To: design team
Subject: kick-off, motorized rotary stage

We supply builders of laser markers and camera inspection machines. They need a small motorized turntable to bolt into their machines, so they can stop making their own. We expect to sell 600 a year.

**Work**
- Work face 120 mm across, horizontal, carrying 3 kg centred or anywhere out to 50 mm radius.
- Endless rotation both ways at 360 deg/s, reached in 0.2 s with that load.
- Torque: 1.0 N m running slowly, 1.2 N m held for hours at rest.
- Index within 0.2 deg from either direction, with no side force on the work.
- The rim may sink 0.05 mm under the off-centre load.
- With the supply cut, operators turn the table by hand. The machine finds zero again by camera.

**Fit**
- Fixtures use M6 screws, eight equally spaced, on 50, 75 and 100 mm circles. Screws may stand out 4 mm below the table.
- It bolts to a flat breadboard with M6 holes on a 25 mm grid.
- Everything except the cable stays inside a 135 mm square centred on the axis. Work face at most 110 mm above the breadboard.
- At most 2.0 kg without cable.
- The customers' control box is fixed: 24 V, 100 W, two-phase stepper driver, 4.2 A rms a phase, no current cut at rest if so set. Its socket is a four-pole 3.81 mm header, up to 1.5 m away.

**Surroundings**
- Indoors, with marking dust and fumes. Outside surfaces stay below 70 °C in a 25 °C room.
- No adjustment or replacement between yearly services.

**Cost**
- Aim for €250 factory cost without the control box, and no more than €3,000 of one-off tooling.

Layout, processes and suppliers are open.

**Design reasoning**

**What the table has to resist**

Three kilograms at 50 mm radius is 30 N × 0.05 m = 1.5 N m of tilting moment. That load has an inertia of 3 × 0.05² = 0.0075 kg m². An aluminium table adds about 0.0004. Reaching 360 deg/s (6.28 rad/s) in 0.2 s takes 0.0079 × 31.4 = 0.25 N m. Acceleration is therefore easy, and the 1.2 N m of holding torque sizes the drive.

**One motor under the table, or a reduction**

A worm would give torque cheaply, but at 40:1 the motor must run at 2,400 rpm, where a stepper on 24 V has little torque left. It also stops the operator turning the table by hand. A 3:1 belt from a smaller stepper would meet the torque. It costs two pulleys, a belt and a tensioner, and the belt may need retensioning between services. With €250 to spend I drop both and drive 1:1.

A NEMA 17 motor gives roughly 0.5 N m, so it fails. A NEMA 23 stepper 56 mm long gives 1.2 N m at 4.2 A. The next common length, 76 mm, would add 20 mm of height. The motor hangs shaft-up on the table's axis with its rear cap 1 mm above the breadboard, which puts its flange face at 57 mm and the work face at 100 mm.

**Who carries the work**

The cheapest layout clamps the table on the motor shaft. An 8 mm steel shaft has a bending stiffness of about 40 N m². With 43.5 mm between the motor's bearings and 9.5 mm of overhang, 1.5 N m tilts it by 1.5/40 × (0.0435/3 + 0.0095) = 0.0009 rad, or 0.054 mm at the rim. The limit is 0.05 mm, and bearing play comes on top. Two ball bearings 8 mm wide with 10 mm between them would need 26 mm of height where one ring needs 8, and the face would end at 118 mm.

So I buy one sealed, preloaded crossed roller ring, 10 × 52 × 8 mm. Its static moment rating is about 30 N m, an estimate to confirm with the supplier, against 1.5 N m here. Its seals keep the dust out.

Now the ring and the motor each have their own axis, and a rigid joint would set their bearings against each other. A short Oldham coupling passes torque and only a little side force, from friction. A stock one of 25 mm diameter is about 28 mm long and still needs a flange under the ring, which would take the face past 110 mm. Mine fits in 19.5 mm because the motor shaft runs up through its disc into a recess in the hub.

The clamp collar and the hub are 7075 aluminium. Each has a 5 mm tenon, and the two lie crosswise in an acetal disc. The slots are 4.95 mm wide, a light greased push fit, so at nominal size there is no play on reversing. At 1.2 N m each end of the hub's tenon pushes with 1.2/(2 × 0.0075) = 80 N on about 7.5 × 1.9 mm, near 6 MPa. The disc is the wearing part.

Two M3 screws hold the hub. At 0.8 N m each pulls about 1,330 N, so friction carries 2 × 1,330 × 0.16 × 0.008 = 3.4 N m. The collar should slip at about 4.7 N m, an estimate to be tested.

**A frame that needs no tooling**

A die-cast housing would be neat, but I expect its tool to cost about €15,000, five times the allowance. Two 8 mm plates and four posts need only stock and standard cutters, and they leave the motor in open air. The plates, spacer and platter are 6061, black anodised. A steel platter alone would weigh 0.67 kg instead of 0.23 kg and push the stage past 2 kg. The posts are 12 mm ground stainless bar, sawn, faced and tapped M5 at both ends. Each sits 1 mm deep in both plates, which leaves 68 mm between them.

The plates are 100 × 95 mm, with the axis 41 mm behind the front edge. Centred, the base's 77 mm opening would end 38.5 mm behind the axis, and the motor's cable hood reaches 41.2 mm. Moved back 6.5 mm, the opening ends at 45 mm and clears the hood and its grommet.

The top plate holds the ring in a seat 4.5 mm deep. Only 3.5 mm of floor remains, so a 2 mm boss underneath gives the ring's six M3 screws 5 mm of thread. Below it, a U-shaped spacer 19 mm high carries the motor. Its 38.12 mm register takes the motor's 38.1 mm pilot, and two dowels tie it to the plate. In each part the bore and the dowel holes are cut in one set-up, because the coupling can take up only 0.25 mm of offset. The spacer's open front shows the collar, so its screws can be reached by turning the table.

**Room for over-length fixture screws**

The platter is 120 × 8 mm. If only a strip 23 mm wide carried 30 N from the ring out to 50 mm radius, it would bend 0.008 mm. At 5 mm thick that would be 0.035 mm, most of the allowance.

A raised land under the platter holds it 4.5 mm above the ring, so a screw standing 4 mm out on the 50 mm circle still clears by 0.5 mm. The upper post screws stand 2 mm proud of the deck, 6 mm below the platter.

**Heat and cable**

At full current the windings give off about 14 W. The motor's flange bolts flat against the spacer, and the spacer against the top plate, so the frame helps to cool it. The motor's own cable has four 0.34 mm² cores and is about 1.8 m long. It leaves between the rear posts and ends in the four-pole plug. At 4.2 A it gives off roughly 3.6 W per metre, so it must be uncoiled for use. The ties are for shipping.

**Building it and reaching the disc**

The collar goes on the bare motor first, set to height with a 1.4 mm gauge on the pilot, and then the disc. The hub is screwed under the ring. Spacer and top plate are joined and the motor goes in from below. The ring drops into its seat with the hub's tenon in the disc's slot. The head then goes on the posts and the platter on the ring. The plug is wired last.

For service, a 6 mm hole in the platter passes over each ring screw in turn. With all six taken out through it, platter, ring and hub lift out together and the 25 mm disc comes up through the 31 mm bore.

**Check against the brief**

- Work face 120 mm, endless rotation: met.
- 3 kg out to 50 mm: met on the ring's estimated rating, with the base bolted down.
- 360 deg/s in 0.2 s: met on torque, 0.25 N m against 1.0 N m, or 0.42 N m if the 3 kg is a disc as wide as the table, centred at 50 mm radius. Settling is to be tested. The load's inertia is hundreds of times the rotor's, so the driver needs gentle ramps.
- 1.2 N m held: to be tested. It is the motor's full rating, with no margin, so the stronger motor required in the next point must bring one. The table also yields by a degree or more before it slips.
- 1.0 N m running: not met. The motor gives just that, and the preloaded ring's drag comes off it. Before release the motor drawn here must give way to a high-torque NEMA 23 stepper for 4.2 A, no longer than the present 56 mm and chosen once the ring's drag is measured.
- Index within 0.2 deg: to be tested. I expect about 0.09 deg from the motor, plus bearing drag.
- Rim sink 0.05 mm: to be tested. The platter's share is about 0.01 mm.
- Turned by hand: met. The price is that nothing but detent torque and the ring's drag holds the table without power.
- M6 fixtures with 4 mm of screw below: met, 0.5 mm clear at the tightest place.
- Breadboard: met, on 75 × 25 mm. The pattern's middle lies 4 mm behind the axis, which the mounting drawing must show.
- Envelope: met, 120 mm across and 100 mm high.
- Mass: met, about 1.7 kg, of which the motor is 0.72.
- Control box and 1.5 m reach: met, with 1.8 m of cable. The driver's idle reduction must be off.
- Dust, 70 °C surfaces, a year without attention: to be tested, disc wear above all, because dust can reach the greased disc through the spacer's open front. That front needs a removable cover, which is not drawn yet.
- €250 and €3,000: not costed. Direct drive, one bought bearing and parts cut from stock serve both, but prices for 600 a year, the ring's and the new motor's first, must be added up before release.

design.py (build123d, millimetres) builds the pieces and their assembly, and ends with product, the parts list, where each made piece names the folder of its shop programs. Its other words: bodies: what moves as one, the first standing still; joins: how the copies of a body hold; joints: a tree, each at 0 in the pose drawn; cables: drawn only; order: each copy with the way it comes from, and how far; show: about six seconds of the product at work; in_place: wound, tied or threaded where it sits; carries: the load of its use; yearly: how many are made in a year; spec: the ratings, loads, sizes and flows of such a product; drives: what moves each axis; tools: tool points with their payload; tolerances: datums, sizes and fits that matter, by piece.

FILE: design.py
"""Direct-drive rotary stage: a 120 mm platter on a crossed roller ring, turned by a NEMA 23 stepper, in a frame of two plates and four posts."""
from math import cos, radians, sin

from build123d import *


EDGE = 0.5  # chamfer of outside edges and bearing seats
LEAD = 0.3  # lead-in of holes and small ends

# Metric screws, by thread diameter
PITCH = {3: 0.5, 4: 0.7, 5: 0.8, 6: 1.0}
CLEARANCE = {3: 3.4, 4: 4.5, 5: 5.5, 6: 6.6}
COUNTERBORE = {3: 6.0, 4: 7.5, 5: 9.5}
CAP_HEAD = {3: (5.5, 2.5), 4: (7.0, 3.0), 5: (8.5, 4.0)}  # ISO 4762: head diameter, key
BUTTON_HEAD = {3: (5.7, 1.65, 2.0)}  # ISO 7380: head diameter, height, key

# Frame plates
PLATE_W, PLATE_D, PLATE_T, PLATE_R = 100, 95, 8, 3
PLATE_FRONT = 41  # axis to front edge; the extra depth behind takes the motor's cable outlet
PLATE_Y = PLATE_D / 2 - PLATE_FRONT
RIM = 9  # edge to posts, and to the base's opening at front and rear
OPENING_W, OPENING_D, OPENING_R = 64, PLATE_D - 2 * RIM, 6
MOUNT_M, MOUNT_X, MOUNT_Y, MOUNT_MID = 6, 75, 25, 4  # M6 breadboard with a 25 mm grid
MOUNTS = [(i * MOUNT_X / 2, MOUNT_MID + j * MOUNT_Y / 2) for i in (-1, 1) for j in (-1, 1)]

# Posts
POST_D, POST_L, POST_M = 12, 70, 5
POST_SEAT_D, POST_SEAT = 12.1, 1  # locating recess in each plate
POST_THREAD, POST_DRILL = 16, 19
POST_SCREW_L = 16
UPPER_SINK = 3
LOWER_SINK = 5.3
POSTS = [(i * (PLATE_W / 2 - RIM), PLATE_Y + j * (PLATE_D / 2 - RIM)) for i in (-1, 1) for j in (-1, 1)]

# Motor: NEMA 23 face, 47.14 mm screw square and 38.1 mm pilot
MOTOR_W, MOTOR_R, FLANGE_T = 56.4, 3, 5
FRONT_CAP_L, STACK_L, REAR_CAP_L = 11.5, 33.5, 11
MOTOR_L = FRONT_CAP_L + STACK_L + REAR_CAP_L
NEMA_SQUARE, NEMA_HOLE, PILOT_D, PILOT_H, PILOT_PLAY = 47.14, 5, 38.1, 1.6, 0.04
PILOT_UNDERCUT = 0.4
RELIEF_AT, RELIEF_R, RELIEF_EDGE_R = 18.5, 5, 1.2
LABEL_W, LABEL_H, LABEL_T, LABEL_DROP = 25, 13, 0.1, 33.5
SHAFT_D, SHAFT_L, FLAT_L, FLAT_AT = 8, 21, 15, 3.5  # sold 20 to 22 long
MOTOR_M, MOTOR_SCREW_L = 4, 12
MOTOR_SCREWS = [(i * NEMA_SQUARE / 2, j * NEMA_SQUARE / 2) for i in (-1, 1) for j in (-1, 1)]

# Inside the motor, with z from its flange face
POLES, POLE_TEETH, POLE_TOOTH_H, POLE_W, SHOE_W = 8, 5, 1.25, 6, 8.6
STATOR_BORE, SHOE_BACK, YOKE_AT = 30, 17.5, 23
LINER_T, FENCE_T, FENCE_H, COIL_T = 0.5, 1, 4.5, 3
ROTOR_D, ROTOR_TEETH, ROTOR_TOOTH_H, ROTOR_HALF_L, ROTOR_GAP, TOOTH_GAP = 29.9, 50, 1.5, 14.5, 3, 1.1
MAGNET_D, MAGNET_L = 24, 9.5
MOTOR_BEARING = (SHAFT_D, 12.5, 17.5, 22, 7)  # 608: bore, inner land, outer land, outside, width
BALLS, BALL_D, RACE_D, BALL_CIRCLE = 7, 3.97, 4.05, 15
ROTOR_SPACER_D, ROTOR_SPACER_L, WAVE_T = 11, 2.25, 0.5
CAP_POCKET_AT, CAP_POCKET, CAP_BOSS_D, CAP_BOSS_SET, CAP_HOLE = 24.2, 6.5, 26, 1.5, 13
TIE_M, TIE_L, TIE_SINK, TIE_X, TIE_Y = 3, 50, 2.6, 24.6, 14.8
BOARD_W, BOARD_FROM, BOARD_TO, BOARD_T, PAD_Y, PAD_PITCH = 14, 19, 33, 1, 27, 3
HOOD_W, HOOD_D, HOOD_H, HOOD_WALL = 19, 13, 17, 1.5
OUTLET_H, GROMMET_D, GROMMET_NECK, GROMMET_LIP = 11, 8.6, 7.4, (1, 3)
STACK_Z = -FRONT_CAP_L - STACK_L
ROTOR_Z = STACK_Z + STACK_L / 2
BEARING_REACH = ROTOR_GAP / 2 + ROTOR_HALF_L + ROTOR_SPACER_L  # rotor's middle to either bearing
BOARD_Z = STACK_Z - FENCE_H - BOARD_T
TIE_SCREWS = [(TIE_X, TIE_Y), (-TIE_Y, TIE_X), (-TIE_X, -TIE_Y), (TIE_Y, -TIE_X)]

# Table bearing: a sealed, preloaded crossed roller ring RU28 with both rings screwed fast. It takes the work's weight and all of its
# tilting moment, 1.5 N m of the 30 N m that it bears at rest.
TABLE_BEARING = (10, 24, 29.5, 52, 8)  # bore, inner land, outer land, outside, width
BEARING_BORE, SEAT_D, BEARING_W = TABLE_BEARING[0], *TABLE_BEARING[3:]  # seat bored H7
RING_M, INNER_CIRCLE, OUTER_CIRCLE = 3, 16, 42  # RU28: four threads through the inner ring, six counterbores in the outer
RING_SINK_D, RING_SINK, BEARING_SCREW_L = 6.5, 3.3, 10
SEAT_DEPTH, SHOULDER_BORE = 4.5, 31  # the ring stays 4.5 below the platter, clear of a fixture's screws
BOSS_D, BOSS_H = 48, 2  # under the top plate, for the threads of the bearing's screws
LAND_D = 23  # platter and hub bear on the inner ring only
SPIGOT_D, SPIGOT_H = BEARING_BORE - 0.02, 3  # one at each end of the ring's bore

# Spacer: a U round the motor's pilot
SPACER_W, SPACER_D, SPACER_H, SPACER_R, WINDOW_W = 58, 57, 19, 1, 37.5
REGISTER_D = PILOT_D + 0.02  # wider than the window, so that it reaches round the pilot
BOSS_ROOM_D, BOSS_ROOM = BOSS_D + 1, BOSS_H + 0.5
SPACER_SCREW_L, SPACER_SINK = 12, 4.3  # these screws stand in line with the motor's
SPACER_THREAD, MOTOR_THREAD = 9.5, 8.5  # from above and from below, in one drilled hole
DOWEL_D, DOWEL_L, DOWEL_PRESS, DOWEL_SLIP, DOWEL_HOLE = 4, 12, 3.98, 4.03, 8
DOWEL_X, DOWEL_Y = 24.5, 16.5
DOWELS = [(i * DOWEL_X, DOWEL_Y) for i in (-1, 1)]

# Platter
PLATTER_D, PLATTER_T, PLATTER_GAP = 120, 8, 8
FIXTURE_M, FIXTURE_ROWS, FIXTURE_CIRCLES = 6, 8, (50, 75, 100)  # a fixture's screws may stand 4 out below on any circle
PLATTER_SINK_D, PLATTER_SINK, PLATTER_SCREW_L = 6.5, 4, 12
ACCESS_D, ACCESS_ANGLE = 6, -70  # passes over each of the bearing's screws
RISER_H, RISER_R = PLATTER_GAP + SEAT_DEPTH - BEARING_W, 0.8
TABLE_ANGLE = 4


def polar(r, angle):
    return r * cos(radians(angle)), r * sin(radians(angle))


FIXTURE_HOLES = [polar(d / 2, k * 360 / FIXTURE_ROWS) for k in range(FIXTURE_ROWS) for d in FIXTURE_CIRCLES]
PLATTER_SCREWS = [polar(INNER_CIRCLE / 2, a) for a in range(45, 360, 90)]
BEARING_SCREWS = [polar(OUTER_CIRCLE / 2, a) for a in range(0, 360, 60)]
ACCESS = polar(OUTER_CIRCLE / 2, ACCESS_ANGLE)

# Oldham coupling: the tenons of clamp collar and hub lie crosswise in an acetal disc, which passes torque and takes up
# 0.25 of offset and run-out. It is shorter than a stock coupling, and the motor's shaft passes freely through the disc.
COLLAR_D = 25
COLLAR_L, COLLAR_GAP = 8, 1.4  # the gap is to the motor's pilot
DISC_T, DISC_FLOAT, SHAFT_ROOM_D = 7, 0.5, SHAFT_D + 1
TENON_W, TENON_H = 5, 3
SLOT_W, SLOT_H = TENON_W - 0.05, TENON_H + 0.2
WIDTH_BAND = 0.02  # plus or minus, on the width of each tenon and slot
SLIT_W = 1
CLAMP_M, CLAMP_SCREW_L, CLAMP_X, CLAMP_Z, CLAMP_SEAT = 3, 10, 8.5, COLLAR_L / 2, 3.5
SET_M, SET_SCREW_L, SET_Z = 4, 8, 6
HUB_RECESS_D, HUB_RECESS = SHAFT_D + 0.5, 3.7  # room for the end of the longest shaft
HEAD_SLOT_W, HEAD_SLOT, HUB_SCREW_L = 6.5, 1.8, 6  # room for the screws' heads
HUB_SCREWS = [(0, j * INNER_CIRCLE / 2) for j in (-1, 1)]  # into two of the inner ring's threads, from below
COUPLING_ANGLE = 135  # from the platter's rows

# Heights above the floor
POST_Z = PLATE_T - POST_SEAT
TOP_PLATE_Z = POST_Z + POST_L - POST_SEAT
DECK_Z = TOP_PLATE_Z + PLATE_T
MOTOR_Z = TOP_PLATE_Z - SPACER_H
BEARING_Z = DECK_Z - SEAT_DEPTH
COLLAR_Z = MOTOR_Z + PILOT_H + COLLAR_GAP
DISC_Z = COLLAR_Z + COLLAR_L
HUB_Z = DISC_Z + DISC_T + DISC_FLOAT
HUB_T = BEARING_Z - HUB_Z
PLATTER_Z = DECK_Z + PLATTER_GAP
WORK_Z = PLATTER_Z + PLATTER_T

# Cable: radius and height of the coil every 45 degrees, clockwise from the motor's end
CABLE_D, CORE_D = 6, 1.5
COIL_CENTRE, COIL_START, COIL_STEP = (-118, 24), -22.5, -45
COIL_TURNS = [
    [(43, 5), (44, 3), (39, 4), (35, 4), (33, 4), (36, 3), (41, 4), (41, 8)],
    [(36, 9), (43, 10), (47, 7), (42, 6), (39, 7), (37, 10), (32, 13), (34, 16)],
    [(42, 14), (45, 16), (39, 15), (39, 14), (46, 10), (48, 6), (48, 7), (47, 13)],
    [(48, 18), (47, 22), (46, 19), (46, 15), (53, 11), (53, 11), (47, 14), (43, 18)],
    [(41, 21), (35, 19), (32, 18), (33, 17), (35, 16), (37, 17), (35, 19), (38, 23)],
    [(36, 26), (38, 26), (40, 23), (38, 21), (45, 20), (46, 15), (39, 11), (34, 9)],
    [(28, 7), (30, 6), (33, 8), (30, 11)],
]
LEAD_OUT = [(-7, 61, 12), (-24, 68, 12), (-42, 61, 12), (-53, 46, 11), (-65, 25, 8)]  # round the left rear post
JACKET_END, JACKET_END_WAY = (-139, 34, 10), (*polar(1, 45), 0)
BAND_W, BAND_T, BAND_HEAD, BAND_BITE = 2.5, 1, 4, 0.2
LEFT_TIE, RIGHT_TIE = (3, 3, 50), (7, 2, -10)  # the step round the coil, the turn that the head lies on, and its slant

# Plug: four-pole screw plug for a 3.81 mm header; x runs from the wire face to the nose
PLUG_PITCH, PLUG_W, PLUG_H, PLUG_BODY_L, PLUG_L, PLUG_SLANT = 3.81, 15.3, 11, 8, 16, 2
NOSE_DROP, NOSE_H, WAY_DROP, SOCKET_D = 0.8, 5.6, 3.6, 2.6
NOTCH_X, NOTCH_L, NOTCH_W, KEYWAY_W, KEYWAY_H = 0.6, 0.6, 1.4, 2, 0.8
PLUG_AT, PLUG_TILT = (-116, 39, 15.5), (6, -20, -13)
FERRULE_D, FERRULE_L, FERRULE_OUT, FERRULE_PIN_D, FERRULE_PIN_L = 2.8, 5, 3, 1.2, 5
CAGE_X, CAGE_L, CAGE_W, CAGE_H = FERRULE_L - FERRULE_OUT, 5, 3, 4.5
PLUG_SCREW_M, PLUG_SCREW_L, PLUG_SCREW_HEAD = 2, 4, 1.5
WAYS = [(k - 1.5) * PLUG_PITCH for k in range(4)]

UP = (Align.CENTER, Align.CENTER, Align.MIN)
DOWN = (Align.CENTER, Align.CENTER, Align.MAX)


def mouths(plane, points, d, depth=None, lead=LEAD):
    """Holes with a lead-in, into the part from a plane."""
    with Locations(plane), Locations(*points):
        Hole(d / 2, depth)
        Cone(d / 2, d / 2 + lead, lead, align=DOWN, mode=Mode.SUBTRACT)


def blind_threads(plane, points, m, thread, drill):
    mouths(plane, points, m, thread)
    with Locations(plane), Locations(*points):
        Hole((m - PITCH[m]) / 2, drill)


def top_at(z):
    return Plane.XY.offset(z)


def underside_at(z):
    """Faces down; x is kept, so y is mirrored."""
    return Plane((0, 0, z), x_dir=(1, 0, 0), z_dir=(0, 0, -1))


def flipped(points):
    return [(x, -y) for x, y in points]


def end_edges(part):
    by_height = part.edges().group_by(Axis.Z)
    return by_height[0] + by_height[-1]


def plate_outline():
    with BuildSketch() as outline:
        with Locations((0, PLATE_Y)):
            RectangleRounded(PLATE_W, PLATE_D, PLATE_R)
    return outline.sketch


def make_base():
    with BuildPart() as base:
        with BuildSketch():
            add(plate_outline())
            with Locations((0, PLATE_Y)):
                RectangleRounded(OPENING_W, OPENING_D, OPENING_R, mode=Mode.SUBTRACT)
        extrude(amount=PLATE_T)
        chamfer(end_edges(base), EDGE)
        mouths(top_at(PLATE_T), MOUNTS, CLEARANCE[MOUNT_M])
        mouths(top_at(PLATE_T), POSTS, POST_SEAT_D, POST_SEAT)
        mouths(underside_at(0), flipped(POSTS), COUNTERBORE[POST_M], LOWER_SINK)
        with Locations(*POSTS):
            Hole(CLEARANCE[POST_M] / 2)
    return base.part


def make_post():
    with BuildPart() as post:
        Cylinder(POST_D / 2, POST_L, align=UP)
        chamfer(end_edges(post), LEAD)
        for end in (top_at(POST_L), underside_at(0)):
            blind_threads(end, [(0, 0)], POST_M, POST_THREAD, POST_DRILL)
    return post.part


def make_top_plate():
    with BuildPart() as plate:
        extrude(plate_outline(), amount=PLATE_T)
        chamfer(end_edges(plate), EDGE)
        Cylinder(BOSS_D / 2, BOSS_H, align=DOWN)
        chamfer(plate.edges().group_by(Axis.Z)[0], LEAD)
        deck, underside = top_at(PLATE_T), underside_at(0)
        mouths(deck, [(0, 0)], SEAT_D, SEAT_DEPTH, EDGE)
        mouths(underside_at(-BOSS_H), [(0, 0)], SHOULDER_BORE)
        mouths(top_at(PLATE_T - SEAT_DEPTH), BEARING_SCREWS, RING_M)
        for points, m, sink in ((POSTS, POST_M, UPPER_SINK), (MOTOR_SCREWS, MOTOR_M, SPACER_SINK)):
            mouths(deck, points, COUNTERBORE[m], sink)
            with Locations(*points):
                Hole(CLEARANCE[m] / 2)
        mouths(underside, flipped(POSTS), POST_SEAT_D, POST_SEAT)
        mouths(underside, flipped(DOWELS), DOWEL_SLIP)
    return plate.part


def make_spacer():
    with BuildPart() as spacer:
        with BuildSketch() as outline:
            RectangleRounded(SPACER_W, SPACER_D, SPACER_R)
            with Locations((0, -SPACER_D / 2)):
                SlotCenterToCenter(SPACER_D, WINDOW_W, rotation=90, mode=Mode.SUBTRACT)
            fillet(outline.vertices().group_by(Axis.Y)[0].sort_by(Axis.X)[1:3], EDGE)
        extrude(amount=SPACER_H)
        chamfer(end_edges(spacer), LEAD)
        top, underside = top_at(SPACER_H), underside_at(0)
        mouths(underside, [(0, 0)], REGISTER_D)
        mouths(top, [(0, 0)], BOSS_ROOM_D, BOSS_ROOM)
        mouths(top, DOWELS, DOWEL_PRESS, DOWEL_HOLE)
        blind_threads(top, MOTOR_SCREWS, MOTOR_M, SPACER_THREAD, SPACER_H)
        mouths(underside, MOTOR_SCREWS, MOTOR_M, MOTOR_THREAD)
    return spacer.part


def beside_tenon():
    """What is milled away on both sides of a tenon that stands on y = 0, with its lead-in."""
    half = TENON_W / 2
    with BuildSketch() as waste:
        Polygon((half, 0), (COLLAR_D, 0), (COLLAR_D, TENON_H), (half - LEAD, TENON_H), (half, TENON_H - LEAD), align=None)
        mirror(about=Plane.YZ)
    return waste.sketch


def make_hub():
    """z = 0 is the root of its tenon, which runs along x."""
    with BuildPart() as hub:
        with Locations((0, 0, -TENON_H)):
            Cylinder(LAND_D / 2, TENON_H + HUB_T, align=UP)
        chamfer(end_edges(hub), LEAD)
        Cylinder(SPIGOT_D / 2, HUB_T + SPIGOT_H, align=UP)
        chamfer(hub.edges().group_by(Axis.Z)[-1], LEAD)
        mouths(underside_at(-TENON_H), [(0, 0)], HUB_RECESS_D, TENON_H + HUB_RECESS)
        with BuildSketch(Plane.YZ):
            add(beside_tenon(), rotation=180)
        extrude(amount=LAND_D, both=True, mode=Mode.SUBTRACT)
        Box(HEAD_SLOT_W, COLLAR_D, HEAD_SLOT, align=UP, mode=Mode.SUBTRACT)
        with Locations(*HUB_SCREWS):
            Hole(CLEARANCE[RING_M] / 2)
    return hub.part


def make_coupling_disc():
    with BuildPart() as disc:
        Cylinder(COLLAR_D / 2, DISC_T, align=UP)
        chamfer(end_edges(disc), LEAD)
        for face, angle in ((top_at(DISC_T), 0), (underside_at(0), 90)):
            mouths(face, [(0, 0)], SHAFT_ROOM_D)
            with BuildSketch(face.location * Rot(0, 0, angle) * Plane.YZ.location):
                Polygon((0, 0), (0, -SLOT_H), (SLOT_W / 2, -SLOT_H), (SLOT_W / 2, -LEAD), (SLOT_W / 2 + LEAD, 0), align=None)
                mirror(about=Plane.YZ)
            extrude(amount=COLLAR_D, both=True, mode=Mode.SUBTRACT)
    return disc.part


def make_clamp_collar():
    """It grips the motor's shaft; its tenon runs along y."""
    with BuildPart() as collar:
        Cylinder(COLLAR_D / 2, COLLAR_L + TENON_H, align=UP)
        chamfer(end_edges(collar), LEAD)
        for end in (underside_at(0), top_at(COLLAR_L + TENON_H)):
            mouths(end, [(0, 0)], SHAFT_D)
        with BuildSketch(Plane.XZ):
            with Locations((0, COLLAR_L)):
                add(beside_tenon())
        extrude(amount=COLLAR_D, both=True, mode=Mode.SUBTRACT)
        Box(COLLAR_D, SLIT_W, COLLAR_L, align=(Align.MIN, Align.CENTER, Align.MIN), mode=Mode.SUBTRACT)
        cross_holes = [
            (CLAMP_X, CLAMP_Z, CLAMP_M, -COLLAR_D),
            (CLAMP_X, CLAMP_Z, CLEARANCE[CLAMP_M], 0),
            (0, SET_Z, SET_M, 0),
        ]
        for x, z, d, start in cross_holes:
            with BuildSketch(Plane.XZ.offset(start)):
                with Locations((x, z)):
                    Circle(d / 2)
            extrude(amount=2 * COLLAR_D, mode=Mode.SUBTRACT)
        with BuildSketch(Plane.XZ.offset(CLAMP_SEAT)):  # an open notch takes the clamp screw's head
            with Locations((CLAMP_X + COLLAR_D / 2, CLAMP_Z)):
                SlotCenterToCenter(COLLAR_D, COUNTERBORE[CLAMP_M])
        extrude(amount=COLLAR_D, mode=Mode.SUBTRACT)
    return collar.part


def make_platter():
    with BuildPart() as platter:
        Cylinder(PLATTER_D / 2, PLATTER_T, align=UP)
        chamfer(end_edges(platter), EDGE)
        for d, length in ((LAND_D, RISER_H), (SPIGOT_D, RISER_H + SPIGOT_H)):
            Cylinder(d / 2, length, align=DOWN)
            chamfer(platter.edges().group_by(Axis.Z)[0], LEAD)
        fillet(platter.edges().sort_by_distance((0, LAND_D / 2, 0))[0], RISER_R)
        face = top_at(PLATTER_T)
        mouths(face, FIXTURE_HOLES, FIXTURE_M)
        mouths(face, PLATTER_SCREWS, PLATTER_SINK_D, PLATTER_SINK)
        with Locations(*PLATTER_SCREWS):
            Hole(CLEARANCE[RING_M] / 2)
        mouths(face, [ACCESS], ACCESS_D, lead=EDGE)
    return platter.part


# Standard parts


def cap_screw(m, length):
    head, key = CAP_HEAD[m]
    with BuildPart() as screw:
        Cylinder(head / 2, m, align=UP)
        Cylinder(m / 2, length, align=DOWN)
        chamfer(end_edges(screw), m / 10)
        with BuildSketch(top_at(m)):
            RegularPolygon(key / 2, 6, major_radius=False)
        extrude(amount=-0.55 * m, mode=Mode.SUBTRACT)
    return screw.part


def make_post_screw():
    return cap_screw(POST_M, POST_SCREW_L)


def make_motor_screw():
    return cap_screw(MOTOR_M, MOTOR_SCREW_L)


def make_spacer_screw():
    return cap_screw(MOTOR_M, SPACER_SCREW_L)


def make_clamp_screw():
    return cap_screw(CLAMP_M, CLAMP_SCREW_L)


def make_platter_screw():
    return cap_screw(RING_M, PLATTER_SCREW_L)


def make_bearing_screw():
    return cap_screw(RING_M, BEARING_SCREW_L)


def make_hub_screw():
    head, height, key = BUTTON_HEAD[RING_M]
    with BuildPart() as screw:
        Cylinder(head / 2, height, align=UP)
        fillet(screw.edges().group_by(Axis.Z)[-1], 0.85 * height)
        Cylinder(RING_M / 2, HUB_SCREW_L, align=DOWN)
        chamfer(screw.edges().group_by(Axis.Z)[0], RING_M / 10)
        with BuildSketch(top_at(height)):
            RegularPolygon(key / 2, 6, major_radius=False)
        extrude(amount=-0.65 * height, mode=Mode.SUBTRACT)
    return screw.part


def make_set_screw():
    with BuildPart() as screw:
        Cylinder(SET_M / 2, SET_SCREW_L, align=DOWN)
        chamfer(screw.edges().group_by(Axis.Z)[0], EDGE)
        with BuildSketch():
            RegularPolygon(SET_M / 4, 6, major_radius=False)
        extrude(amount=-0.75 * SET_M, mode=Mode.SUBTRACT)
    return screw.part


def make_dowel():
    with BuildPart() as dowel:
        Cylinder(DOWEL_D / 2, DOWEL_L, align=UP)
        chamfer(end_edges(dowel), DOWEL_D / 10)
    return dowel.part


def tube(outside, bore, length):
    with BuildPart() as ring:
        Cylinder(outside / 2, length, align=UP)
        Hole(bore / 2)
    return ring.part


def inner_ring(bore, inner_land, outer_land, outside, width):
    with BuildPart() as ring:
        add(tube(inner_land, bore, width))
        chamfer(ring.edges().filter_by(GeomType.CIRCLE).sort_by(SortBy.RADIUS)[:2], LEAD)
    return ring.part


def outer_ring(bore, inner_land, outer_land, outside, width):
    """With the cage and both shields, which lie below its faces."""
    with BuildPart() as ring:
        add(tube(outside, outer_land, width))
        with Locations((0, 0, LEAD)):
            add(tube(outer_land, inner_land + 0.1, width - 2 * LEAD))
        chamfer(ring.edges().filter_by(GeomType.CIRCLE).sort_by(SortBy.RADIUS)[-2:], LEAD)
    return ring.part


def make_table_bearing_inner():
    with BuildPart() as ring:
        add(inner_ring(*TABLE_BEARING))
        with Locations(*PLATTER_SCREWS):
            Hole(RING_M / 2)
    return ring.part


def make_table_bearing_outer():
    with BuildPart() as ring:
        add(outer_ring(*TABLE_BEARING))
        with Locations(top_at(BEARING_W)), Locations(*BEARING_SCREWS):
            CounterBoreHole(CLEARANCE[RING_M] / 2, RING_SINK_D / 2, RING_SINK)
    return ring.part


# The stepper motor, bought as one unit


def motor_outline():
    """The square with a relief at each corner for the mounting screws."""
    half = MOTOR_W / 2
    with BuildSketch() as outline:
        Rectangle(MOTOR_W, MOTOR_W)
        with GridLocations(2 * (RELIEF_AT + half), 2 * (RELIEF_AT + half), 2, 2):
            RectangleRounded(MOTOR_W, MOTOR_W, RELIEF_R, mode=Mode.SUBTRACT)
        fillet([v for v in outline.vertices() if max(abs(v.X), abs(v.Y)) > half - 0.01], RELIEF_EDGE_R)
    return outline.sketch


def octagon(apothem):
    with BuildSketch() as shape:
        RegularPolygon(apothem, POLES, major_radius=False, rotation=180 / POLES)
    return shape.sketch


def cap_recess(seat_depth):
    """Room for the coil ends round a bearing boss, along +z from the face that meets the stack."""
    with BuildPart() as room:
        extrude(octagon(CAP_POCKET_AT), amount=CAP_POCKET)
        with Locations((0, 0, CAP_BOSS_SET)):
            Cylinder(CAP_BOSS_D / 2, CAP_POCKET, align=UP, mode=Mode.SUBTRACT)
            Cylinder(MOTOR_BEARING[3] / 2, seat_depth, align=UP)
        Cylinder(CAP_HOLE / 2, FRONT_CAP_L + PILOT_H, align=UP)
    return room.part


def make_motor_front_cap():
    with BuildPart() as cap:
        with BuildSketch():
            RectangleRounded(MOTOR_W, MOTOR_W, MOTOR_R)
            with Locations(*MOTOR_SCREWS):
                Circle(NEMA_HOLE / 2, mode=Mode.SUBTRACT)
        extrude(amount=-FLANGE_T)
        chamfer(cap.faces().sort_by(Axis.Z)[-1].outer_wire().edges(), EDGE)
        Cylinder((PILOT_D - PILOT_PLAY) / 2, PILOT_H, align=UP)
        chamfer(cap.edges().group_by(Axis.Z)[-1], LEAD)
        add(tube(PILOT_D, PILOT_D - 2 * PILOT_UNDERCUT, PILOT_UNDERCUT), mode=Mode.SUBTRACT)
        with BuildSketch(top_at(-FLANGE_T)):
            add(motor_outline())
        extrude(amount=FLANGE_T - FRONT_CAP_L)
        with Locations((0, 0, -FRONT_CAP_L)):
            add(cap_recess(MOTOR_BEARING[4]), mode=Mode.SUBTRACT)
            with Locations(*TIE_SCREWS):
                Cylinder(TIE_M / 2, FRONT_CAP_L - 1.5, align=UP, mode=Mode.SUBTRACT)
    return cap.part


def make_motor_rear_cap():
    with BuildPart() as cap:
        extrude(motor_outline(), amount=-REAR_CAP_L)
        chamfer(cap.edges().group_by(Axis.Z)[0], LEAD)
        with Locations(underside_at(0)):
            add(cap_recess(MOTOR_BEARING[4] + WAVE_T), mode=Mode.SUBTRACT)
        with Locations((0, MOTOR_W / 2, 0)):  # the leads' way out
            Box(BOARD_W, BOARD_W, CAP_POCKET, align=DOWN, mode=Mode.SUBTRACT)
        with Locations(underside_at(-REAR_CAP_L)), Locations(*flipped(TIE_SCREWS)):
            CounterBoreHole(CLEARANCE[TIE_M] / 2, COUNTERBORE[TIE_M] / 2, TIE_SINK)
    return cap.part


def make_motor_stator():
    tooth_pitch = 360 / ROTOR_TEETH
    with BuildPart() as stator:
        with BuildSketch():
            add(motor_outline())
            add(octagon(YOKE_AT), mode=Mode.SUBTRACT)
            with PolarLocations(SHOE_BACK, POLES):
                Rectangle(YOKE_AT - SHOE_BACK, POLE_W, align=(Align.MIN, Align.CENTER))
                Rectangle(SHOE_BACK / 4, SHOE_W, align=(Align.MAX, Align.CENTER))
            Circle(STATOR_BORE / 2, mode=Mode.SUBTRACT)
            for pole in range(POLES):
                first = pole * 360 / POLES - tooth_pitch * (POLE_TEETH - 2) / 2
                with PolarLocations(STATOR_BORE / 2, POLE_TEETH - 1, first, tooth_pitch * (POLE_TEETH - 1)):
                    Rectangle(2 * POLE_TOOTH_H, TOOTH_GAP, mode=Mode.SUBTRACT)
            with Locations(*TIE_SCREWS):
                Circle(CLEARANCE[TIE_M] / 2, mode=Mode.SUBTRACT)
        extrude(amount=STACK_L)
    return stator.part


def make_motor_insulator():
    """Lines half the stack's length; z = 0 is the end of the stack."""
    with BuildPart() as insulator:
        with BuildSketch():
            add(octagon(YOKE_AT + FENCE_T))
            add(octagon(YOKE_AT), mode=Mode.SUBTRACT)
            with PolarLocations(SHOE_BACK, POLES):
                Rectangle(FENCE_T, SHOE_W + 2 * FENCE_T, align=(Align.MAX, Align.CENTER))
        extrude(amount=FENCE_H)
        with BuildSketch(top_at(LINER_T)):
            with PolarLocations(SHOE_BACK, POLES):
                Rectangle(YOKE_AT - SHOE_BACK, POLE_W + 2 * LINER_T, align=(Align.MIN, Align.CENTER))
        extrude(amount=-STACK_L / 2)
        with BuildSketch():
            with PolarLocations(SHOE_BACK, POLES):
                Rectangle(YOKE_AT - SHOE_BACK, POLE_W, align=(Align.MIN, Align.CENTER))
        extrude(amount=-STACK_L / 2, mode=Mode.SUBTRACT)
    return insulator.part


def make_motor_coil():
    wide, high = POLE_W + 2 * LINER_T, STACK_L + 2 * LINER_T
    with BuildPart() as coil:
        with BuildSketch(Plane.YZ.offset(SHOE_BACK)):
            RectangleRounded(wide + 2 * COIL_T, high + 2 * COIL_T, COIL_T)
            Rectangle(wide, high, mode=Mode.SUBTRACT)
        extrude(amount=YOKE_AT - SHOE_BACK - LINER_T)
    return coil.part


def make_motor_rotor():
    """One toothed half; z = 0 is the middle of the magnet."""
    with BuildPart() as rotor:
        with BuildSketch(top_at(ROTOR_GAP / 2)):
            Circle(ROTOR_D / 2)
            with PolarLocations(ROTOR_D / 2, ROTOR_TEETH):
                Rectangle(2 * ROTOR_TOOTH_H, TOOTH_GAP, mode=Mode.SUBTRACT)
            Circle(SHAFT_D / 2, mode=Mode.SUBTRACT)
        extrude(amount=ROTOR_HALF_L)
        Cylinder(MAGNET_D / 2, MAGNET_L, mode=Mode.SUBTRACT)
    return rotor.part


def make_motor_magnet():
    return tube(MAGNET_D, SHAFT_D, MAGNET_L)


def make_motor_shaft():
    tail = ROTOR_Z - BEARING_REACH - MOTOR_BEARING[4]
    with BuildPart() as shaft:
        with Locations((0, 0, tail)):
            Cylinder(SHAFT_D / 2, SHAFT_L - tail, align=UP)
        chamfer(end_edges(shaft), LEAD)
        with Locations((0, -FLAT_AT, SHAFT_L)):
            Box(SHAFT_D, SHAFT_D, FLAT_L, align=(Align.CENTER, Align.MAX, Align.MAX), mode=Mode.SUBTRACT)
    return shaft.part


def make_motor_bearing_inner():
    with BuildPart() as ring:
        add(inner_ring(*MOTOR_BEARING))
        with Locations((0, 0, MOTOR_BEARING[4] / 2)):
            Torus(BALL_CIRCLE / 2, RACE_D / 2, mode=Mode.SUBTRACT)
    return ring.part


def make_motor_bearing_outer():
    with BuildPart() as ring:
        add(outer_ring(*MOTOR_BEARING))
        with Locations((0, 0, MOTOR_BEARING[4] / 2)), PolarLocations(BALL_CIRCLE / 2, BALLS):
            Sphere(BALL_D / 2)
    return ring.part


def make_motor_rotor_spacer():
    return tube(ROTOR_SPACER_D, SHAFT_D, ROTOR_SPACER_L)


def make_motor_wave_washer():  # drawn pressed flat
    return tube(MOTOR_BEARING[3] - EDGE, MOTOR_BEARING[2], WAVE_T)


def make_motor_tie_screw():
    with BuildPart() as screw:
        Cylinder(CAP_HEAD[TIE_M][0] / 2, 0.8 * TIE_M, align=UP)
        fillet(screw.edges().group_by(Axis.Z)[-1], 0.4 * TIE_M)
        with BuildSketch(top_at(0.8 * TIE_M)):
            for angle in (0, 90):
                Rectangle(TIE_M, TIE_M / 5, rotation=angle)
        extrude(amount=-TIE_M / 2, mode=Mode.SUBTRACT)
        Cylinder(TIE_M / 2, TIE_L, align=DOWN)
    return screw.part


def make_motor_lead_board():
    with BuildPart() as board:
        with Locations((0, BOARD_FROM, 0)):
            Box(BOARD_W, BOARD_TO - BOARD_FROM, BOARD_T, align=(Align.CENTER, Align.MIN, Align.MIN))
        with Locations((0, PAD_Y, BOARD_T)), GridLocations(PAD_PITCH, 0, len(WAYS), 1):  # solder pads
            Box(2, 3, LEAD, align=UP)
    return board.part


def make_motor_cable_hood():
    """Open toward the motor; the origin is the middle of that side's lower edge."""
    with BuildPart() as hood:
        Box(HOOD_W, HOOD_D, HOOD_H, align=(Align.CENTER, Align.MIN, Align.MIN))
        fillet(hood.edges().filter_by(Axis.Y), HOOD_WALL)
        with Locations((0, 0, HOOD_WALL)):
            Box(HOOD_W - 2 * HOOD_WALL, HOOD_D - HOOD_WALL, HOOD_H - 2 * HOOD_WALL, align=(Align.CENTER, Align.MIN, Align.MIN), mode=Mode.SUBTRACT)
        with BuildSketch(Plane.XZ):
            with Locations((0, OUTLET_H)):
                Circle(GROMMET_NECK / 2)
        extrude(amount=-HOOD_D, mode=Mode.SUBTRACT)
    return hood.part


def make_motor_grommet():
    inner, outer = GROMMET_LIP
    with BuildPart() as grommet:
        add(tube(GROMMET_D, CABLE_D, inner + HOOD_WALL + outer))
        with Locations((0, 0, inner)):
            add(tube(GROMMET_D, GROMMET_NECK, HOOD_WALL), mode=Mode.SUBTRACT)
    return grommet.part


def make_motor_label():
    with BuildPart() as label:
        with BuildSketch(Plane.XZ):
            RectangleRounded(LABEL_W, LABEL_H, 1.5)
        extrude(amount=LABEL_T)
    return label.part


# The cable's fittings


def make_plug():
    with BuildPart() as plug:
        with BuildSketch(Plane.XZ):
            Polygon((0, 0), (PLUG_SLANT, -PLUG_H), (PLUG_BODY_L, -PLUG_H), (PLUG_BODY_L, 0), align=None)
        extrude(amount=PLUG_W / 2, both=True)
        with BuildSketch(Plane.YZ.offset(PLUG_BODY_L)):  # the scalloped side keys it in its header
            with Locations(*[(y, -NOSE_DROP) for y in WAYS]):
                RectangleRounded(PLUG_PITCH - 0.1, NOSE_H, 1.4, align=(Align.CENTER, Align.MAX))
            with Locations((0, -NOSE_DROP - NOSE_H)):
                Rectangle(PLUG_W, NOSE_H - 1.5, align=(Align.CENTER, Align.MIN))
        extrude(amount=PLUG_L - PLUG_BODY_L)
        with Locations(*[(PLUG_L, y, -NOSE_DROP - NOSE_H) for y in WAYS]):  # keyways for the header's coding pegs
            Box(PLUG_L - PLUG_BODY_L, KEYWAY_W, KEYWAY_H, align=(Align.MAX, Align.CENTER, Align.MIN), mode=Mode.SUBTRACT)
        with Locations(*[(NOTCH_X, y, 0) for y in WAYS]):  # the catches of the terminals
            Box(NOTCH_L, NOTCH_W, EDGE, align=(Align.MIN, Align.CENTER, Align.MAX), mode=Mode.SUBTRACT)
        ways = [(y, -WAY_DROP) for y in WAYS]
        mouths(Plane.YZ.offset(PLUG_L), ways, SOCKET_D, PLUG_L - PLUG_BODY_L + 1)
        with BuildSketch(Plane.YZ):
            with Locations(*ways):
                Circle(FERRULE_D / 2)
        extrude(amount=CAGE_X, mode=Mode.SUBTRACT)
        with Locations(*[(CAGE_X, y, CAGE_W / 2 - WAY_DROP) for y in WAYS]):
            Box(CAGE_L, CAGE_W, CAGE_H, align=(Align.MIN, Align.CENTER, Align.MAX), mode=Mode.SUBTRACT)
        with Locations(underside_at(-PLUG_H)), Locations(*[(CAGE_X + CAGE_L / 2, y) for y in WAYS]):
            Hole(SOCKET_D / 2, PLUG_H - WAY_DROP)  # over the terminal screws
    return plug.part


def make_plug_terminal():
    """The wire's cage, and the socket that takes the header's pin."""
    with BuildPart() as terminal:
        with BuildSketch(Plane.YZ.offset(CAGE_X)):
            with Locations((0, CAGE_W / 2)):
                Rectangle(CAGE_W, CAGE_H, align=(Align.CENTER, Align.MAX))
            Circle(FERRULE_PIN_D / 2, mode=Mode.SUBTRACT)
        extrude(amount=CAGE_L)
        with Locations(Plane.YZ.offset(CAGE_X + CAGE_L)):
            add(tube(SOCKET_D, FERRULE_PIN_D, CAGE_L))
        with Locations((CAGE_X + CAGE_L / 2, 0, 0)):
            Cylinder(PLUG_SCREW_M / 2, CAGE_H, align=DOWN, mode=Mode.SUBTRACT)
    return terminal.part


def make_plug_screw():
    """Its tip, at z = 0, bears on the ferrule."""
    with BuildPart() as screw:
        Cylinder(PLUG_SCREW_M / 2, PLUG_SCREW_L, align=DOWN)
        with Locations((0, 0, -PLUG_SCREW_L)):
            Cylinder(SOCKET_D / 2 - 0.1, PLUG_SCREW_HEAD, align=DOWN)
        with Locations((0, 0, -PLUG_SCREW_L - PLUG_SCREW_HEAD)):
            Box(EDGE, SOCKET_D, 1, mode=Mode.SUBTRACT)
    return screw.part


def make_ferrule():
    with BuildPart() as ferrule:
        Cylinder(FERRULE_PIN_D / 2, FERRULE_L + FERRULE_PIN_L, align=UP)
        add(tube(FERRULE_D, FERRULE_PIN_D, FERRULE_L))
        Cylinder(CORE_D / 2, FERRULE_L - 1, align=UP, mode=Mode.SUBTRACT)
    return ferrule.part


def cable_tie(step, turn, slant):
    """Drawn tight round the turns of the coil; x runs out from the coil's centre."""
    strands = [steps[step] for steps in COIL_TURNS if step < len(steps)]
    outermost = {max(strands, key=lambda p: Vector(p).dot(Vector(polar(1, a)))): a for a in range(1, 360, 5)}
    bundle = Wire.make_polygon(list(outermost))
    (r, z), grip = COIL_TURNS[turn][step], CABLE_D / 2 - BAND_BITE
    head = Pos(r, 0, z) * Rot(0, -slant, 0) * Pos(grip, 0, 0)
    with BuildPart() as tie:
        with BuildSketch(Plane.XZ):
            for reach, mode in ((grip + BAND_T, Mode.ADD), (grip, Mode.SUBTRACT)):
                add(Face(bundle.offset_2d(reach)), mode=mode)
        extrude(amount=BAND_W / 2, both=True)
        with Locations(head):
            Box(BAND_HEAD, BAND_HEAD, BAND_HEAD, align=(Align.MIN, Align.CENTER, Align.CENTER))
        fillet(tie.faces().sort_by_distance((head * Pos(BAND_HEAD, 0, 0)).position)[0].edges(), 1)
    return tie.part


def make_left_cable_tie():
    return cable_tie(*LEFT_TIE)


def make_right_cable_tie():
    return cable_tie(*RIGHT_TIE)


def coil_point(r, angle, z):
    return Vector(*polar(r, angle), z) + Vector(COIL_CENTRE)


def cable_run(points, first_way, last_way):
    """A smooth run on the frame through these points."""
    points = [Vector(p) for p in points]
    legs = [(b - a).normalized() for a, b in zip(points, points[1:])]
    ways = [Vector(first_way), *(a + b for a, b in zip(legs, legs[1:])), Vector(last_way)]
    return [["frame", list(p), list(way.normalized())] for p, way in zip(points, ways)]

TABLE = Rot(0, 0, TABLE_ANGLE)
COUPLING = TABLE * Rot(0, 0, COUPLING_ANGLE)
COLLAR = COUPLING * Pos(0, 0, COLLAR_Z)
MOTOR = Pos(0, 0, MOTOR_Z)
ROTOR = MOTOR * COUPLING
PLUG = Pos(PLUG_AT) * Rot(*PLUG_TILT)
FLIP = Rot(180, 0, 0)
FORWARD = Rot(90, 0, 0)
OUTLET = Vector(0, MOTOR_W / 2 + HOOD_D - HOOD_WALL - GROMMET_LIP[0], MOTOR_Z - MOTOR_L + OUTLET_H)
FERRULES = [PLUG * Pos(-FERRULE_OUT, y, -WAY_DROP) * Rot(0, 90, 0) for y in WAYS]
MOTOR_BEARINGS_Z = (ROTOR_Z + BEARING_REACH, ROTOR_Z - BEARING_REACH - MOTOR_BEARING[4])

if __name__ == "__main__":
    post, post_screw, dowel = make_post(), make_post_screw(), make_dowel()
    motor_screw, spacer_screw = make_motor_screw(), make_spacer_screw()
    platter_screw, bearing_screw, hub_screw = make_platter_screw(), make_bearing_screw(), make_hub_screw()
    insulator, coil, rotor, tie_screw = make_motor_insulator(), make_motor_coil(), make_motor_rotor(), make_motor_tie_screw()
    inner, outer, rotor_spacer = make_motor_bearing_inner(), make_motor_bearing_outer(), make_motor_rotor_spacer()
    terminal, plug_screw, ferrule = make_plug_terminal(), make_plug_screw(), make_ferrule()
    assembly = Compound(children=[
        Location((0, 0, 0)) * make_base(),  # Base-1
        *[Pos(x, y, POST_Z) * post for x, y in POSTS],  # Post
        *[Pos(x, y, LOWER_SINK) * FLIP * post_screw for x, y in POSTS],  # Post screw
        *[Pos(x, y, DECK_Z - UPPER_SINK) * post_screw for x, y in POSTS],  # Post screw
        Pos(0, 0, TOP_PLATE_Z) * make_top_plate(),  # Top plate-1
        MOTOR * make_spacer(),  # Spacer-1
        *[Pos(x, y, TOP_PLATE_Z - DOWEL_L / 2) * dowel for x, y in DOWELS],  # Dowel
        *[Pos(x, y, DECK_Z - SPACER_SINK) * spacer_screw for x, y in MOTOR_SCREWS],  # Spacer screw
        Pos(0, 0, BEARING_Z) * make_table_bearing_outer(),  # Table bearing outer-1
        TABLE * Pos(0, 0, BEARING_Z) * make_table_bearing_inner(),  # Table bearing inner-1
        *[Pos(x, y, BEARING_Z + BEARING_W - RING_SINK) * bearing_screw for x, y in BEARING_SCREWS],  # Bearing screw
        COUPLING * Pos(0, 0, HUB_Z) * make_hub(),  # Hub-1
        *[COUPLING * Pos(x, y, HUB_Z + HEAD_SLOT) * FLIP * hub_screw for x, y in HUB_SCREWS],  # Hub screw
        COUPLING * Pos(0, 0, DISC_Z) * make_coupling_disc(),  # Coupling disc-1
        COLLAR * make_clamp_collar(),  # Clamp collar-1
        COLLAR * Pos(CLAMP_X, -CLAMP_SEAT, CLAMP_Z) * FORWARD * make_clamp_screw(),  # Clamp screw-1
        COLLAR * Pos(0, -FLAT_AT - SET_SCREW_L, SET_Z) * FORWARD * make_set_screw(),  # Set screw-1
        TABLE * Pos(0, 0, PLATTER_Z) * make_platter(),  # Platter-1
        *[TABLE * Pos(x, y, WORK_Z - PLATTER_SINK) * platter_screw for x, y in PLATTER_SCREWS],  # Platter screw
        *[MOTOR * Pos(x, y, -FLANGE_T) * FLIP * motor_screw for x, y in MOTOR_SCREWS],  # Motor screw
        MOTOR * make_motor_front_cap(),  # Motor front cap-1
        MOTOR * Pos(0, 0, STACK_Z) * make_motor_stator(),  # Motor stator-1
        MOTOR * Pos(0, 0, STACK_Z) * make_motor_rear_cap(),  # Motor rear cap-1
        *[MOTOR * end * insulator for end in (Pos(0, 0, -FRONT_CAP_L), Pos(0, 0, STACK_Z) * FLIP)],  # Motor insulator
        *[MOTOR * Pos(0, 0, ROTOR_Z) * Rot(0, 0, k * 360 / POLES) * coil for k in range(POLES)],  # Motor coil
        *[MOTOR * Pos(x, y, TIE_SINK - MOTOR_L) * FLIP * tie_screw for x, y in TIE_SCREWS],  # Motor tie screw
        *[MOTOR * Pos(0, 0, z) * outer for z in MOTOR_BEARINGS_Z],  # Motor bearing outer
        MOTOR * Pos(0, 0, MOTOR_BEARINGS_Z[1] - WAVE_T) * make_motor_wave_washer(),  # Motor wave washer-1
        MOTOR * Pos(0, 0, BOARD_Z) * make_motor_lead_board(),  # Motor lead board-1
        MOTOR * Pos(0, MOTOR_W / 2, -MOTOR_L) * make_motor_cable_hood(),  # Motor cable hood-1
        Pos(OUTLET) * Rot(-90, 0, 0) * make_motor_grommet(),  # Motor grommet-1
        MOTOR * Pos(0, -MOTOR_W / 2, -LABEL_DROP) * make_motor_label(),  # Motor label-1
        ROTOR * make_motor_shaft(),  # Motor shaft-1
        *[ROTOR * Pos(0, 0, ROTOR_Z) * half * rotor for half in (Rot(0, 0, 180 / ROTOR_TEETH), FLIP)],  # Motor rotor
        ROTOR * Pos(0, 0, ROTOR_Z - MAGNET_L / 2) * make_motor_magnet(),  # Motor magnet-1
        *[ROTOR * Pos(0, 0, ROTOR_Z + z) * rotor_spacer for z in (BEARING_REACH - ROTOR_SPACER_L, -BEARING_REACH)],  # Motor rotor spacer
        *[ROTOR * Pos(0, 0, z) * inner for z in MOTOR_BEARINGS_Z],  # Motor bearing inner
        PLUG * make_plug(),  # Plug-1
        *[PLUG * Pos(0, y, -WAY_DROP) * terminal for y in WAYS],  # Plug terminal
        *[PLUG * Pos(CAGE_X + CAGE_L / 2, y, -WAY_DROP - FERRULE_PIN_D / 2) * plug_screw for y in WAYS],  # Plug screw
        *[place * ferrule for place in FERRULES],  # Ferrule
        Pos(COIL_CENTRE) * Rot(0, 0, COIL_START + LEFT_TIE[0] * COIL_STEP) * make_left_cable_tie(),  # Left cable tie-1
        Pos(COIL_CENTRE) * Rot(0, 0, COIL_START + RIGHT_TIE[0] * COIL_STEP) * make_right_cable_tie(),  # Right cable tie-1
    ])


def copies(name, count, first=1):
    return [f"{name}-{k}" for k in range(first, first + count)]


def motor_part(material, finish, grams):
    return {"bought": STEPPER, "material": material, "finish": finish, "grams": grams}


def put(names, way, travel):
    return {"put": names, "from": list(way), "travel": travel}


def close_flanks(along, width, z):
    """Both flanks of a tenon or slot that runs along x or y share the band of its width."""
    points = [(end * (COLLAR_D + SHAFT_D) / 4, side * width / 2) for end in (-1, 1) for side in (-1, 1)]
    return [{"at": [u, v, z] if along == "x" else [v, u, z], "place": WIDTH_BAND / 2} for u, v in points]


STEPPER = "hybrid stepper motor NEMA 23, 57HS56, two-phase, 1.8 deg, 4.2 A, 1.2 N m"
ROLLER_RING = {"bought": "crossed roller bearing RU28, 10 x 52 x 8, sealed, preloaded", "material": "bearing steel 100Cr6", "finish": "steel"}
SCREW_PLUG = "pluggable screw terminal plug, 4 poles, 3.81 mm, 8 A 300 V"
CABLE_TIE = {"bought": "nylon cable tie 2.5 x 100", "material": "PA6", "finish": "black plastic", "grams": 0.2}
BLACK = "#1c1c1e anodised aluminium"
ABOVE, BELOW, REARWARD, FLAT_SIDE = (0, 0, 1), (0, 0, -1), (0, 1, 0), (*polar(1, TABLE_ANGLE + COUPLING_ANGLE - 90), 0)
MOTOR_FIXED = [
    "Motor front cap-1", "Motor stator-1", "Motor rear cap-1", *copies("Motor insulator", 2), *copies("Motor coil", POLES),
    *copies("Motor tie screw", 4), *copies("Motor bearing outer", 2), "Motor wave washer-1", "Motor lead board-1",
    "Motor cable hood-1", "Motor grommet-1", "Motor label-1",
]
MOTOR_TURNING = ["Motor shaft-1", *copies("Motor rotor", 2), "Motor magnet-1", *copies("Motor rotor spacer", 2), *copies("Motor bearing inner", 2)]
JACKET = [OUTLET + (0, HOOD_WALL + sum(GROMMET_LIP), 0), *LEAD_OUT, *(coil_point(r, COIL_START + k * COIL_STEP, z) for k, (r, z) in enumerate(sum(COIL_TURNS, []))), JACKET_END]
CORES = list(zip(("#1f3fa8", "#f0d820", "#1c7a34", "#e0402a"), FERRULES, ((-1, -1), (-1, 1), (1, -1), (1, 1))))
CORE_OFFSET = 0.9


def motor_core(k, side, high):
    pad = ((1.5 - k) * PAD_PITCH, PAD_Y, MOTOR_Z + BOARD_Z + BOARD_T + LEAD + CORE_D / 2)
    return cable_run([pad, OUTLET + Vector(-side, 0, high) * CORE_OFFSET], REARWARD, REARWARD)


def plug_core(ferrule, side, high):
    across = Vector(0, 0, 1).cross(Vector(JACKET_END_WAY))
    start = Vector(JACKET_END) + (across * side + Vector(0, 0, high)) * CORE_OFFSET
    way = ferrule.z_axis.direction
    return cable_run([start, ferrule.position], JACKET_END_WAY, way) + cable_run([ferrule.position + way * (FERRULE_L - 1)], way, way)


product = {
    "name": "Direct-drive rotary stage, 120 mm platter",
    "yearly": 600,
    "pieces": {
        "Base": {"folder": "base", "material": "aluminium 6061-T6", "finish": BLACK},
        "Post": {"folder": "post", "material": "stainless steel 303", "finish": "polished stainless steel"},
        "Top plate": {"folder": "top_plate", "material": "aluminium 6061-T6", "finish": BLACK},
        "Spacer": {"folder": "spacer", "material": "aluminium 6061-T6", "finish": BLACK},
        "Hub": {"folder": "hub", "material": "aluminium 7075-T6", "finish": "aluminium"},
        "Coupling disc": {"folder": "coupling_disc", "material": "acetal (POM)", "finish": "black plastic"},
        "Clamp collar": {"folder": "clamp_collar", "material": "aluminium 7075-T6", "finish": "aluminium"},
        "Platter": {"folder": "platter", "material": "aluminium 6061-T6", "finish": BLACK},
        "Post screw": {"bought": f"ISO4762 M{POST_M}x{POST_SCREW_L}", "finish": "stainless steel"},
        "Motor screw": {"bought": f"ISO4762 M{MOTOR_M}x{MOTOR_SCREW_L}", "finish": "stainless steel"},
        "Spacer screw": {"bought": f"ISO4762 M{MOTOR_M}x{SPACER_SCREW_L}", "finish": "stainless steel"},
        "Clamp screw": {"bought": f"ISO4762 M{CLAMP_M}x{CLAMP_SCREW_L}", "finish": "blackened steel"},  # class 12.9
        "Platter screw": {"bought": f"ISO4762 M{RING_M}x{PLATTER_SCREW_L}", "finish": "stainless steel"},
        "Bearing screw": {"bought": f"ISO4762 M{RING_M}x{BEARING_SCREW_L}", "finish": "stainless steel"},
        "Hub screw": {"bought": f"ISO7380 M{RING_M}x{HUB_SCREW_L}", "finish": "stainless steel"},
        "Set screw": {"bought": f"ISO4026 M{SET_M}x{SET_SCREW_L}", "finish": "blackened steel"},
        "Dowel": {"bought": f"ISO2338 {DOWEL_D}x{DOWEL_L}"},
        "Table bearing outer": {**ROLLER_RING, "grams": 99},
        "Table bearing inner": {**ROLLER_RING, "grams": 21, "threads": [
            {"male": False, "d": RING_M, "pitch": PITCH[RING_M], "from": [x, y, 0], "to": [x, y, BEARING_W]} for x, y in PLATTER_SCREWS]},
        "Motor front cap": motor_part("aluminium A380", "aluminium", 57),
        "Motor stator": motor_part("electrical steel M400-50A", "#151515 paint", 340),
        "Motor rear cap": motor_part("aluminium A380", "aluminium", 45),
        "Motor insulator": motor_part("PA6", "white plastic", 2),
        "Motor coil": motor_part("copper", "copper", 9),
        "Motor tie screw": motor_part("steel", "zinc steel", 3),
        "Motor bearing outer": motor_part("bearing steel 100Cr6", "steel", 8),
        "Motor bearing inner": motor_part("bearing steel 100Cr6", "steel", 4),
        "Motor wave washer": motor_part("spring steel", "blackened steel", 0.4),
        "Motor lead board": motor_part("FR4", "green plastic", 0.5),
        "Motor cable hood": motor_part("PA6", "black plastic", 2),
        "Motor grommet": motor_part("rubber", "black rubber", 0.2),
        "Motor label": motor_part("PET", "white plastic", 0.05),
        "Motor shaft": motor_part("stainless steel 303", "stainless steel", 29),
        "Motor rotor": motor_part("electrical steel M400-50A", "steel", 53),
        "Motor magnet": motor_part("neodymium magnet", "nickel", 28),
        "Motor rotor spacer": motor_part("PA6", "white plastic", 0.1),
        "Plug": {"bought": SCREW_PLUG, "material": "PA6", "finish": "#5fc868 plastic", "grams": 1.5},
        "Plug terminal": {"bought": SCREW_PLUG, "material": "brass C260", "finish": "nickel", "grams": 0.5, "threads": [
            {"male": False, "d": PLUG_SCREW_M, "pitch": 0.4, "from": [CAGE_X + CAGE_L / 2, 0, 0], "to": [CAGE_X + CAGE_L / 2, 0, CAGE_W / 2 - CAGE_H]}]},
        "Plug screw": {"bought": SCREW_PLUG, "material": "steel", "finish": "zinc steel", "grams": 0.15, "threads": [
            {"male": True, "d": PLUG_SCREW_M, "pitch": 0.4, "from": [0, 0, 0], "to": [0, 0, -PLUG_SCREW_L]}]},
        "Ferrule": {"bought": "insulated wire end ferrule 0.34 mm2", "material": "copper", "finish": "#e8452c plastic", "grams": 0.1},
        "Left cable tie": CABLE_TIE,
        "Right cable tie": CABLE_TIE,
    },
    "bodies": {
        "frame": ["Base-1"],
        "table": ["Platter-1", *copies("Platter screw", 4), "Table bearing inner-1", "Hub-1", *copies("Hub screw", 2), "Coupling disc-1",
                  "Clamp collar-1", "Clamp screw-1", "Set screw-1", *MOTOR_TURNING],
    },
    # The platter, hub, clamp and set screws go in with threadlocker, and the ferrules are crimped on the cores
    "joins": [
        *[[dowel, "Spacer-1", "press"] for dowel in copies("Dowel", 2)],
        ["Clamp collar-1", "Motor shaft-1", "clamp"],
    ],
    "tolerances": {
        "Clamp collar": {"features": close_flanks("y", TENON_W, COLLAR_L + TENON_H / 2)},
        "Hub": {"features": close_flanks("x", TENON_W, -TENON_H / 2)},
        "Coupling disc": {"features": close_flanks("y", SLOT_W, SLOT_H / 2) + close_flanks("x", SLOT_W, DISC_T - SLOT_H / 2)},
    },
    "joints": [{"name": "R", "type": "hinge", "on": "frame", "moves": "table", "at": [0, 0, BEARING_Z + BEARING_W / 2], "axis": [0, 0, 1]}],
    "drives": [{"joint": "R", "by": ["Motor stator-1", "Motor shaft-1"], "rated": 1.0, "peak": 1.2, "speed": 360, "brake": False}],
    "tools": [{"on": "Platter-1", "at": [0, 0, WORK_Z], "payload_kg": 3}],
    "carries": [{"on": ["Platter-1"], "newtons": 30}],
    # Supply: one fused 24 V, 100 W rail in the separate control box, which the host machine's stop button cuts.
    # Motor: a microstepping driver in that box gives 4.2 A rms (5.9 A peak) a phase, through the 8 A plug and the 4 x 0.34 mm2 cable
    # to the motor's lead board. Red and green are phase A, yellow and blue phase B. The driver's idle reduction is switched off, so the
    # table holds 1.2 N m at rest too; the windings' 14 W, their continuous rating, leave by the motor's faces and the frame.
    # The stage has no brake, encoder, sensor or fan. The ties are for shipping; the cable is uncoiled for use.
    "cables": [
        {"d": CABLE_D, "finish": "black plastic", "through": cable_run([OUTLET], REARWARD, REARWARD) + cable_run(JACKET, REARWARD, JACKET_END_WAY)},
        *[{"d": CORE_D, "finish": f"{colour} plastic", "through": motor_core(k, *lay)} for k, (colour, _, lay) in enumerate(CORES)],
        *[{"d": CORE_D, "finish": f"{colour} plastic", "through": plug_core(ferrule, *lay)} for colour, ferrule, lay in CORES],
    ],
    # The collar goes on the bare motor with both screws started: the set screw runs down the shaft's flat and clocks it, a gauge on the
    # pilot stops it, and both screws are tightened there. The plug's screws are backed off for the ferrules
    # Torques in N m: posts 4, spacer and motor 1.5, clamp 1.7, platter, hub and bearing 0.8, set screw 0.5.
    "order": [
        {"group": "collar", "steps": [{"put": ["Clamp collar-1"]}, put(["Clamp screw-1"], FLAT_SIDE, 25), put(["Set screw-1"], FLAT_SIDE, 25)]},
        {"group": "drive", "steps": [{"put": MOTOR_FIXED + MOTOR_TURNING}, put(["@collar"], ABOVE, 25), put(["Coupling disc-1"], ABOVE, 20)]},
        {"group": "spindle", "steps": [
            {"put": ["Table bearing outer-1", "Table bearing inner-1"]},
            put(["Hub-1"], BELOW, 15),
            put(copies("Hub screw", 2), BELOW, 15),
        ]},
        {"group": "head", "steps": [
            {"put": ["Spacer-1"]},
            put(copies("Dowel", 2), ABOVE, 15),
            put(["Top plate-1"], ABOVE, 20),
            put(copies("Spacer screw", 4), ABOVE, 25),
            put(["@drive"], BELOW, 35),
            put(copies("Motor screw", 4), BELOW, 65),
            put(["@spindle"], ABOVE, 20),  # the hub's tenon in line with the disc's slot, which lies open in the top plate's bore
            put(copies("Bearing screw", 6), ABOVE, 20),
        ]},
        {"group": "stand", "steps": [{"put": ["Base-1"]}, put(copies("Post", 4), ABOVE, 15), put(copies("Post screw", 4), BELOW, 25)]},
        {"put": ["@stand"]},
        put(["@head"], ABOVE, 90),
        put(copies("Post screw", 4, 5), ABOVE, 30),
        put(["Platter-1"], ABOVE, 20),
        put(copies("Platter screw", 4), ABOVE, 20),
        put(["Plug-1", *copies("Plug terminal", 4), *copies("Plug screw", 4)], ABOVE, 40),
        put(copies("Ferrule", 4), -FERRULES[0].z_axis.direction, 15),
        {"put": ["Left cable tie-1"], "in_place": "tied"},
        {"put": ["Right cable tie-1"], "in_place": "tied"},
    ],
    "show": [
        *[step for k in range(1, 5) for step in ({"move": {"R": 90 * k}, "seconds": 0.7}, {"move": {"R": 90 * k}, "seconds": 0.3})],
        {"move": {"R": 0}, "seconds": 2, "steady": True},
    ],
    "spec": {
        "grams": 1650,
        "size": [None, None, WORK_Z],
        "volts": 24,
        "mates": [["Spacer-1", "NEMA 23"], ["Platter-1", f"M{FIXTURE_M}"]],
        "loads": [
            {"joint": "R", "newton_metres": 1.2},  # the most that the coupling meets: beyond it the motor slips
            {"on": "Platter-1", "newtons": 30, "way": [0, 0, -1], "at": [FIXTURE_CIRCLES[-1] / 2, 0, WORK_Z]},  # off centre, with the base bolted down
        ],
    },
}
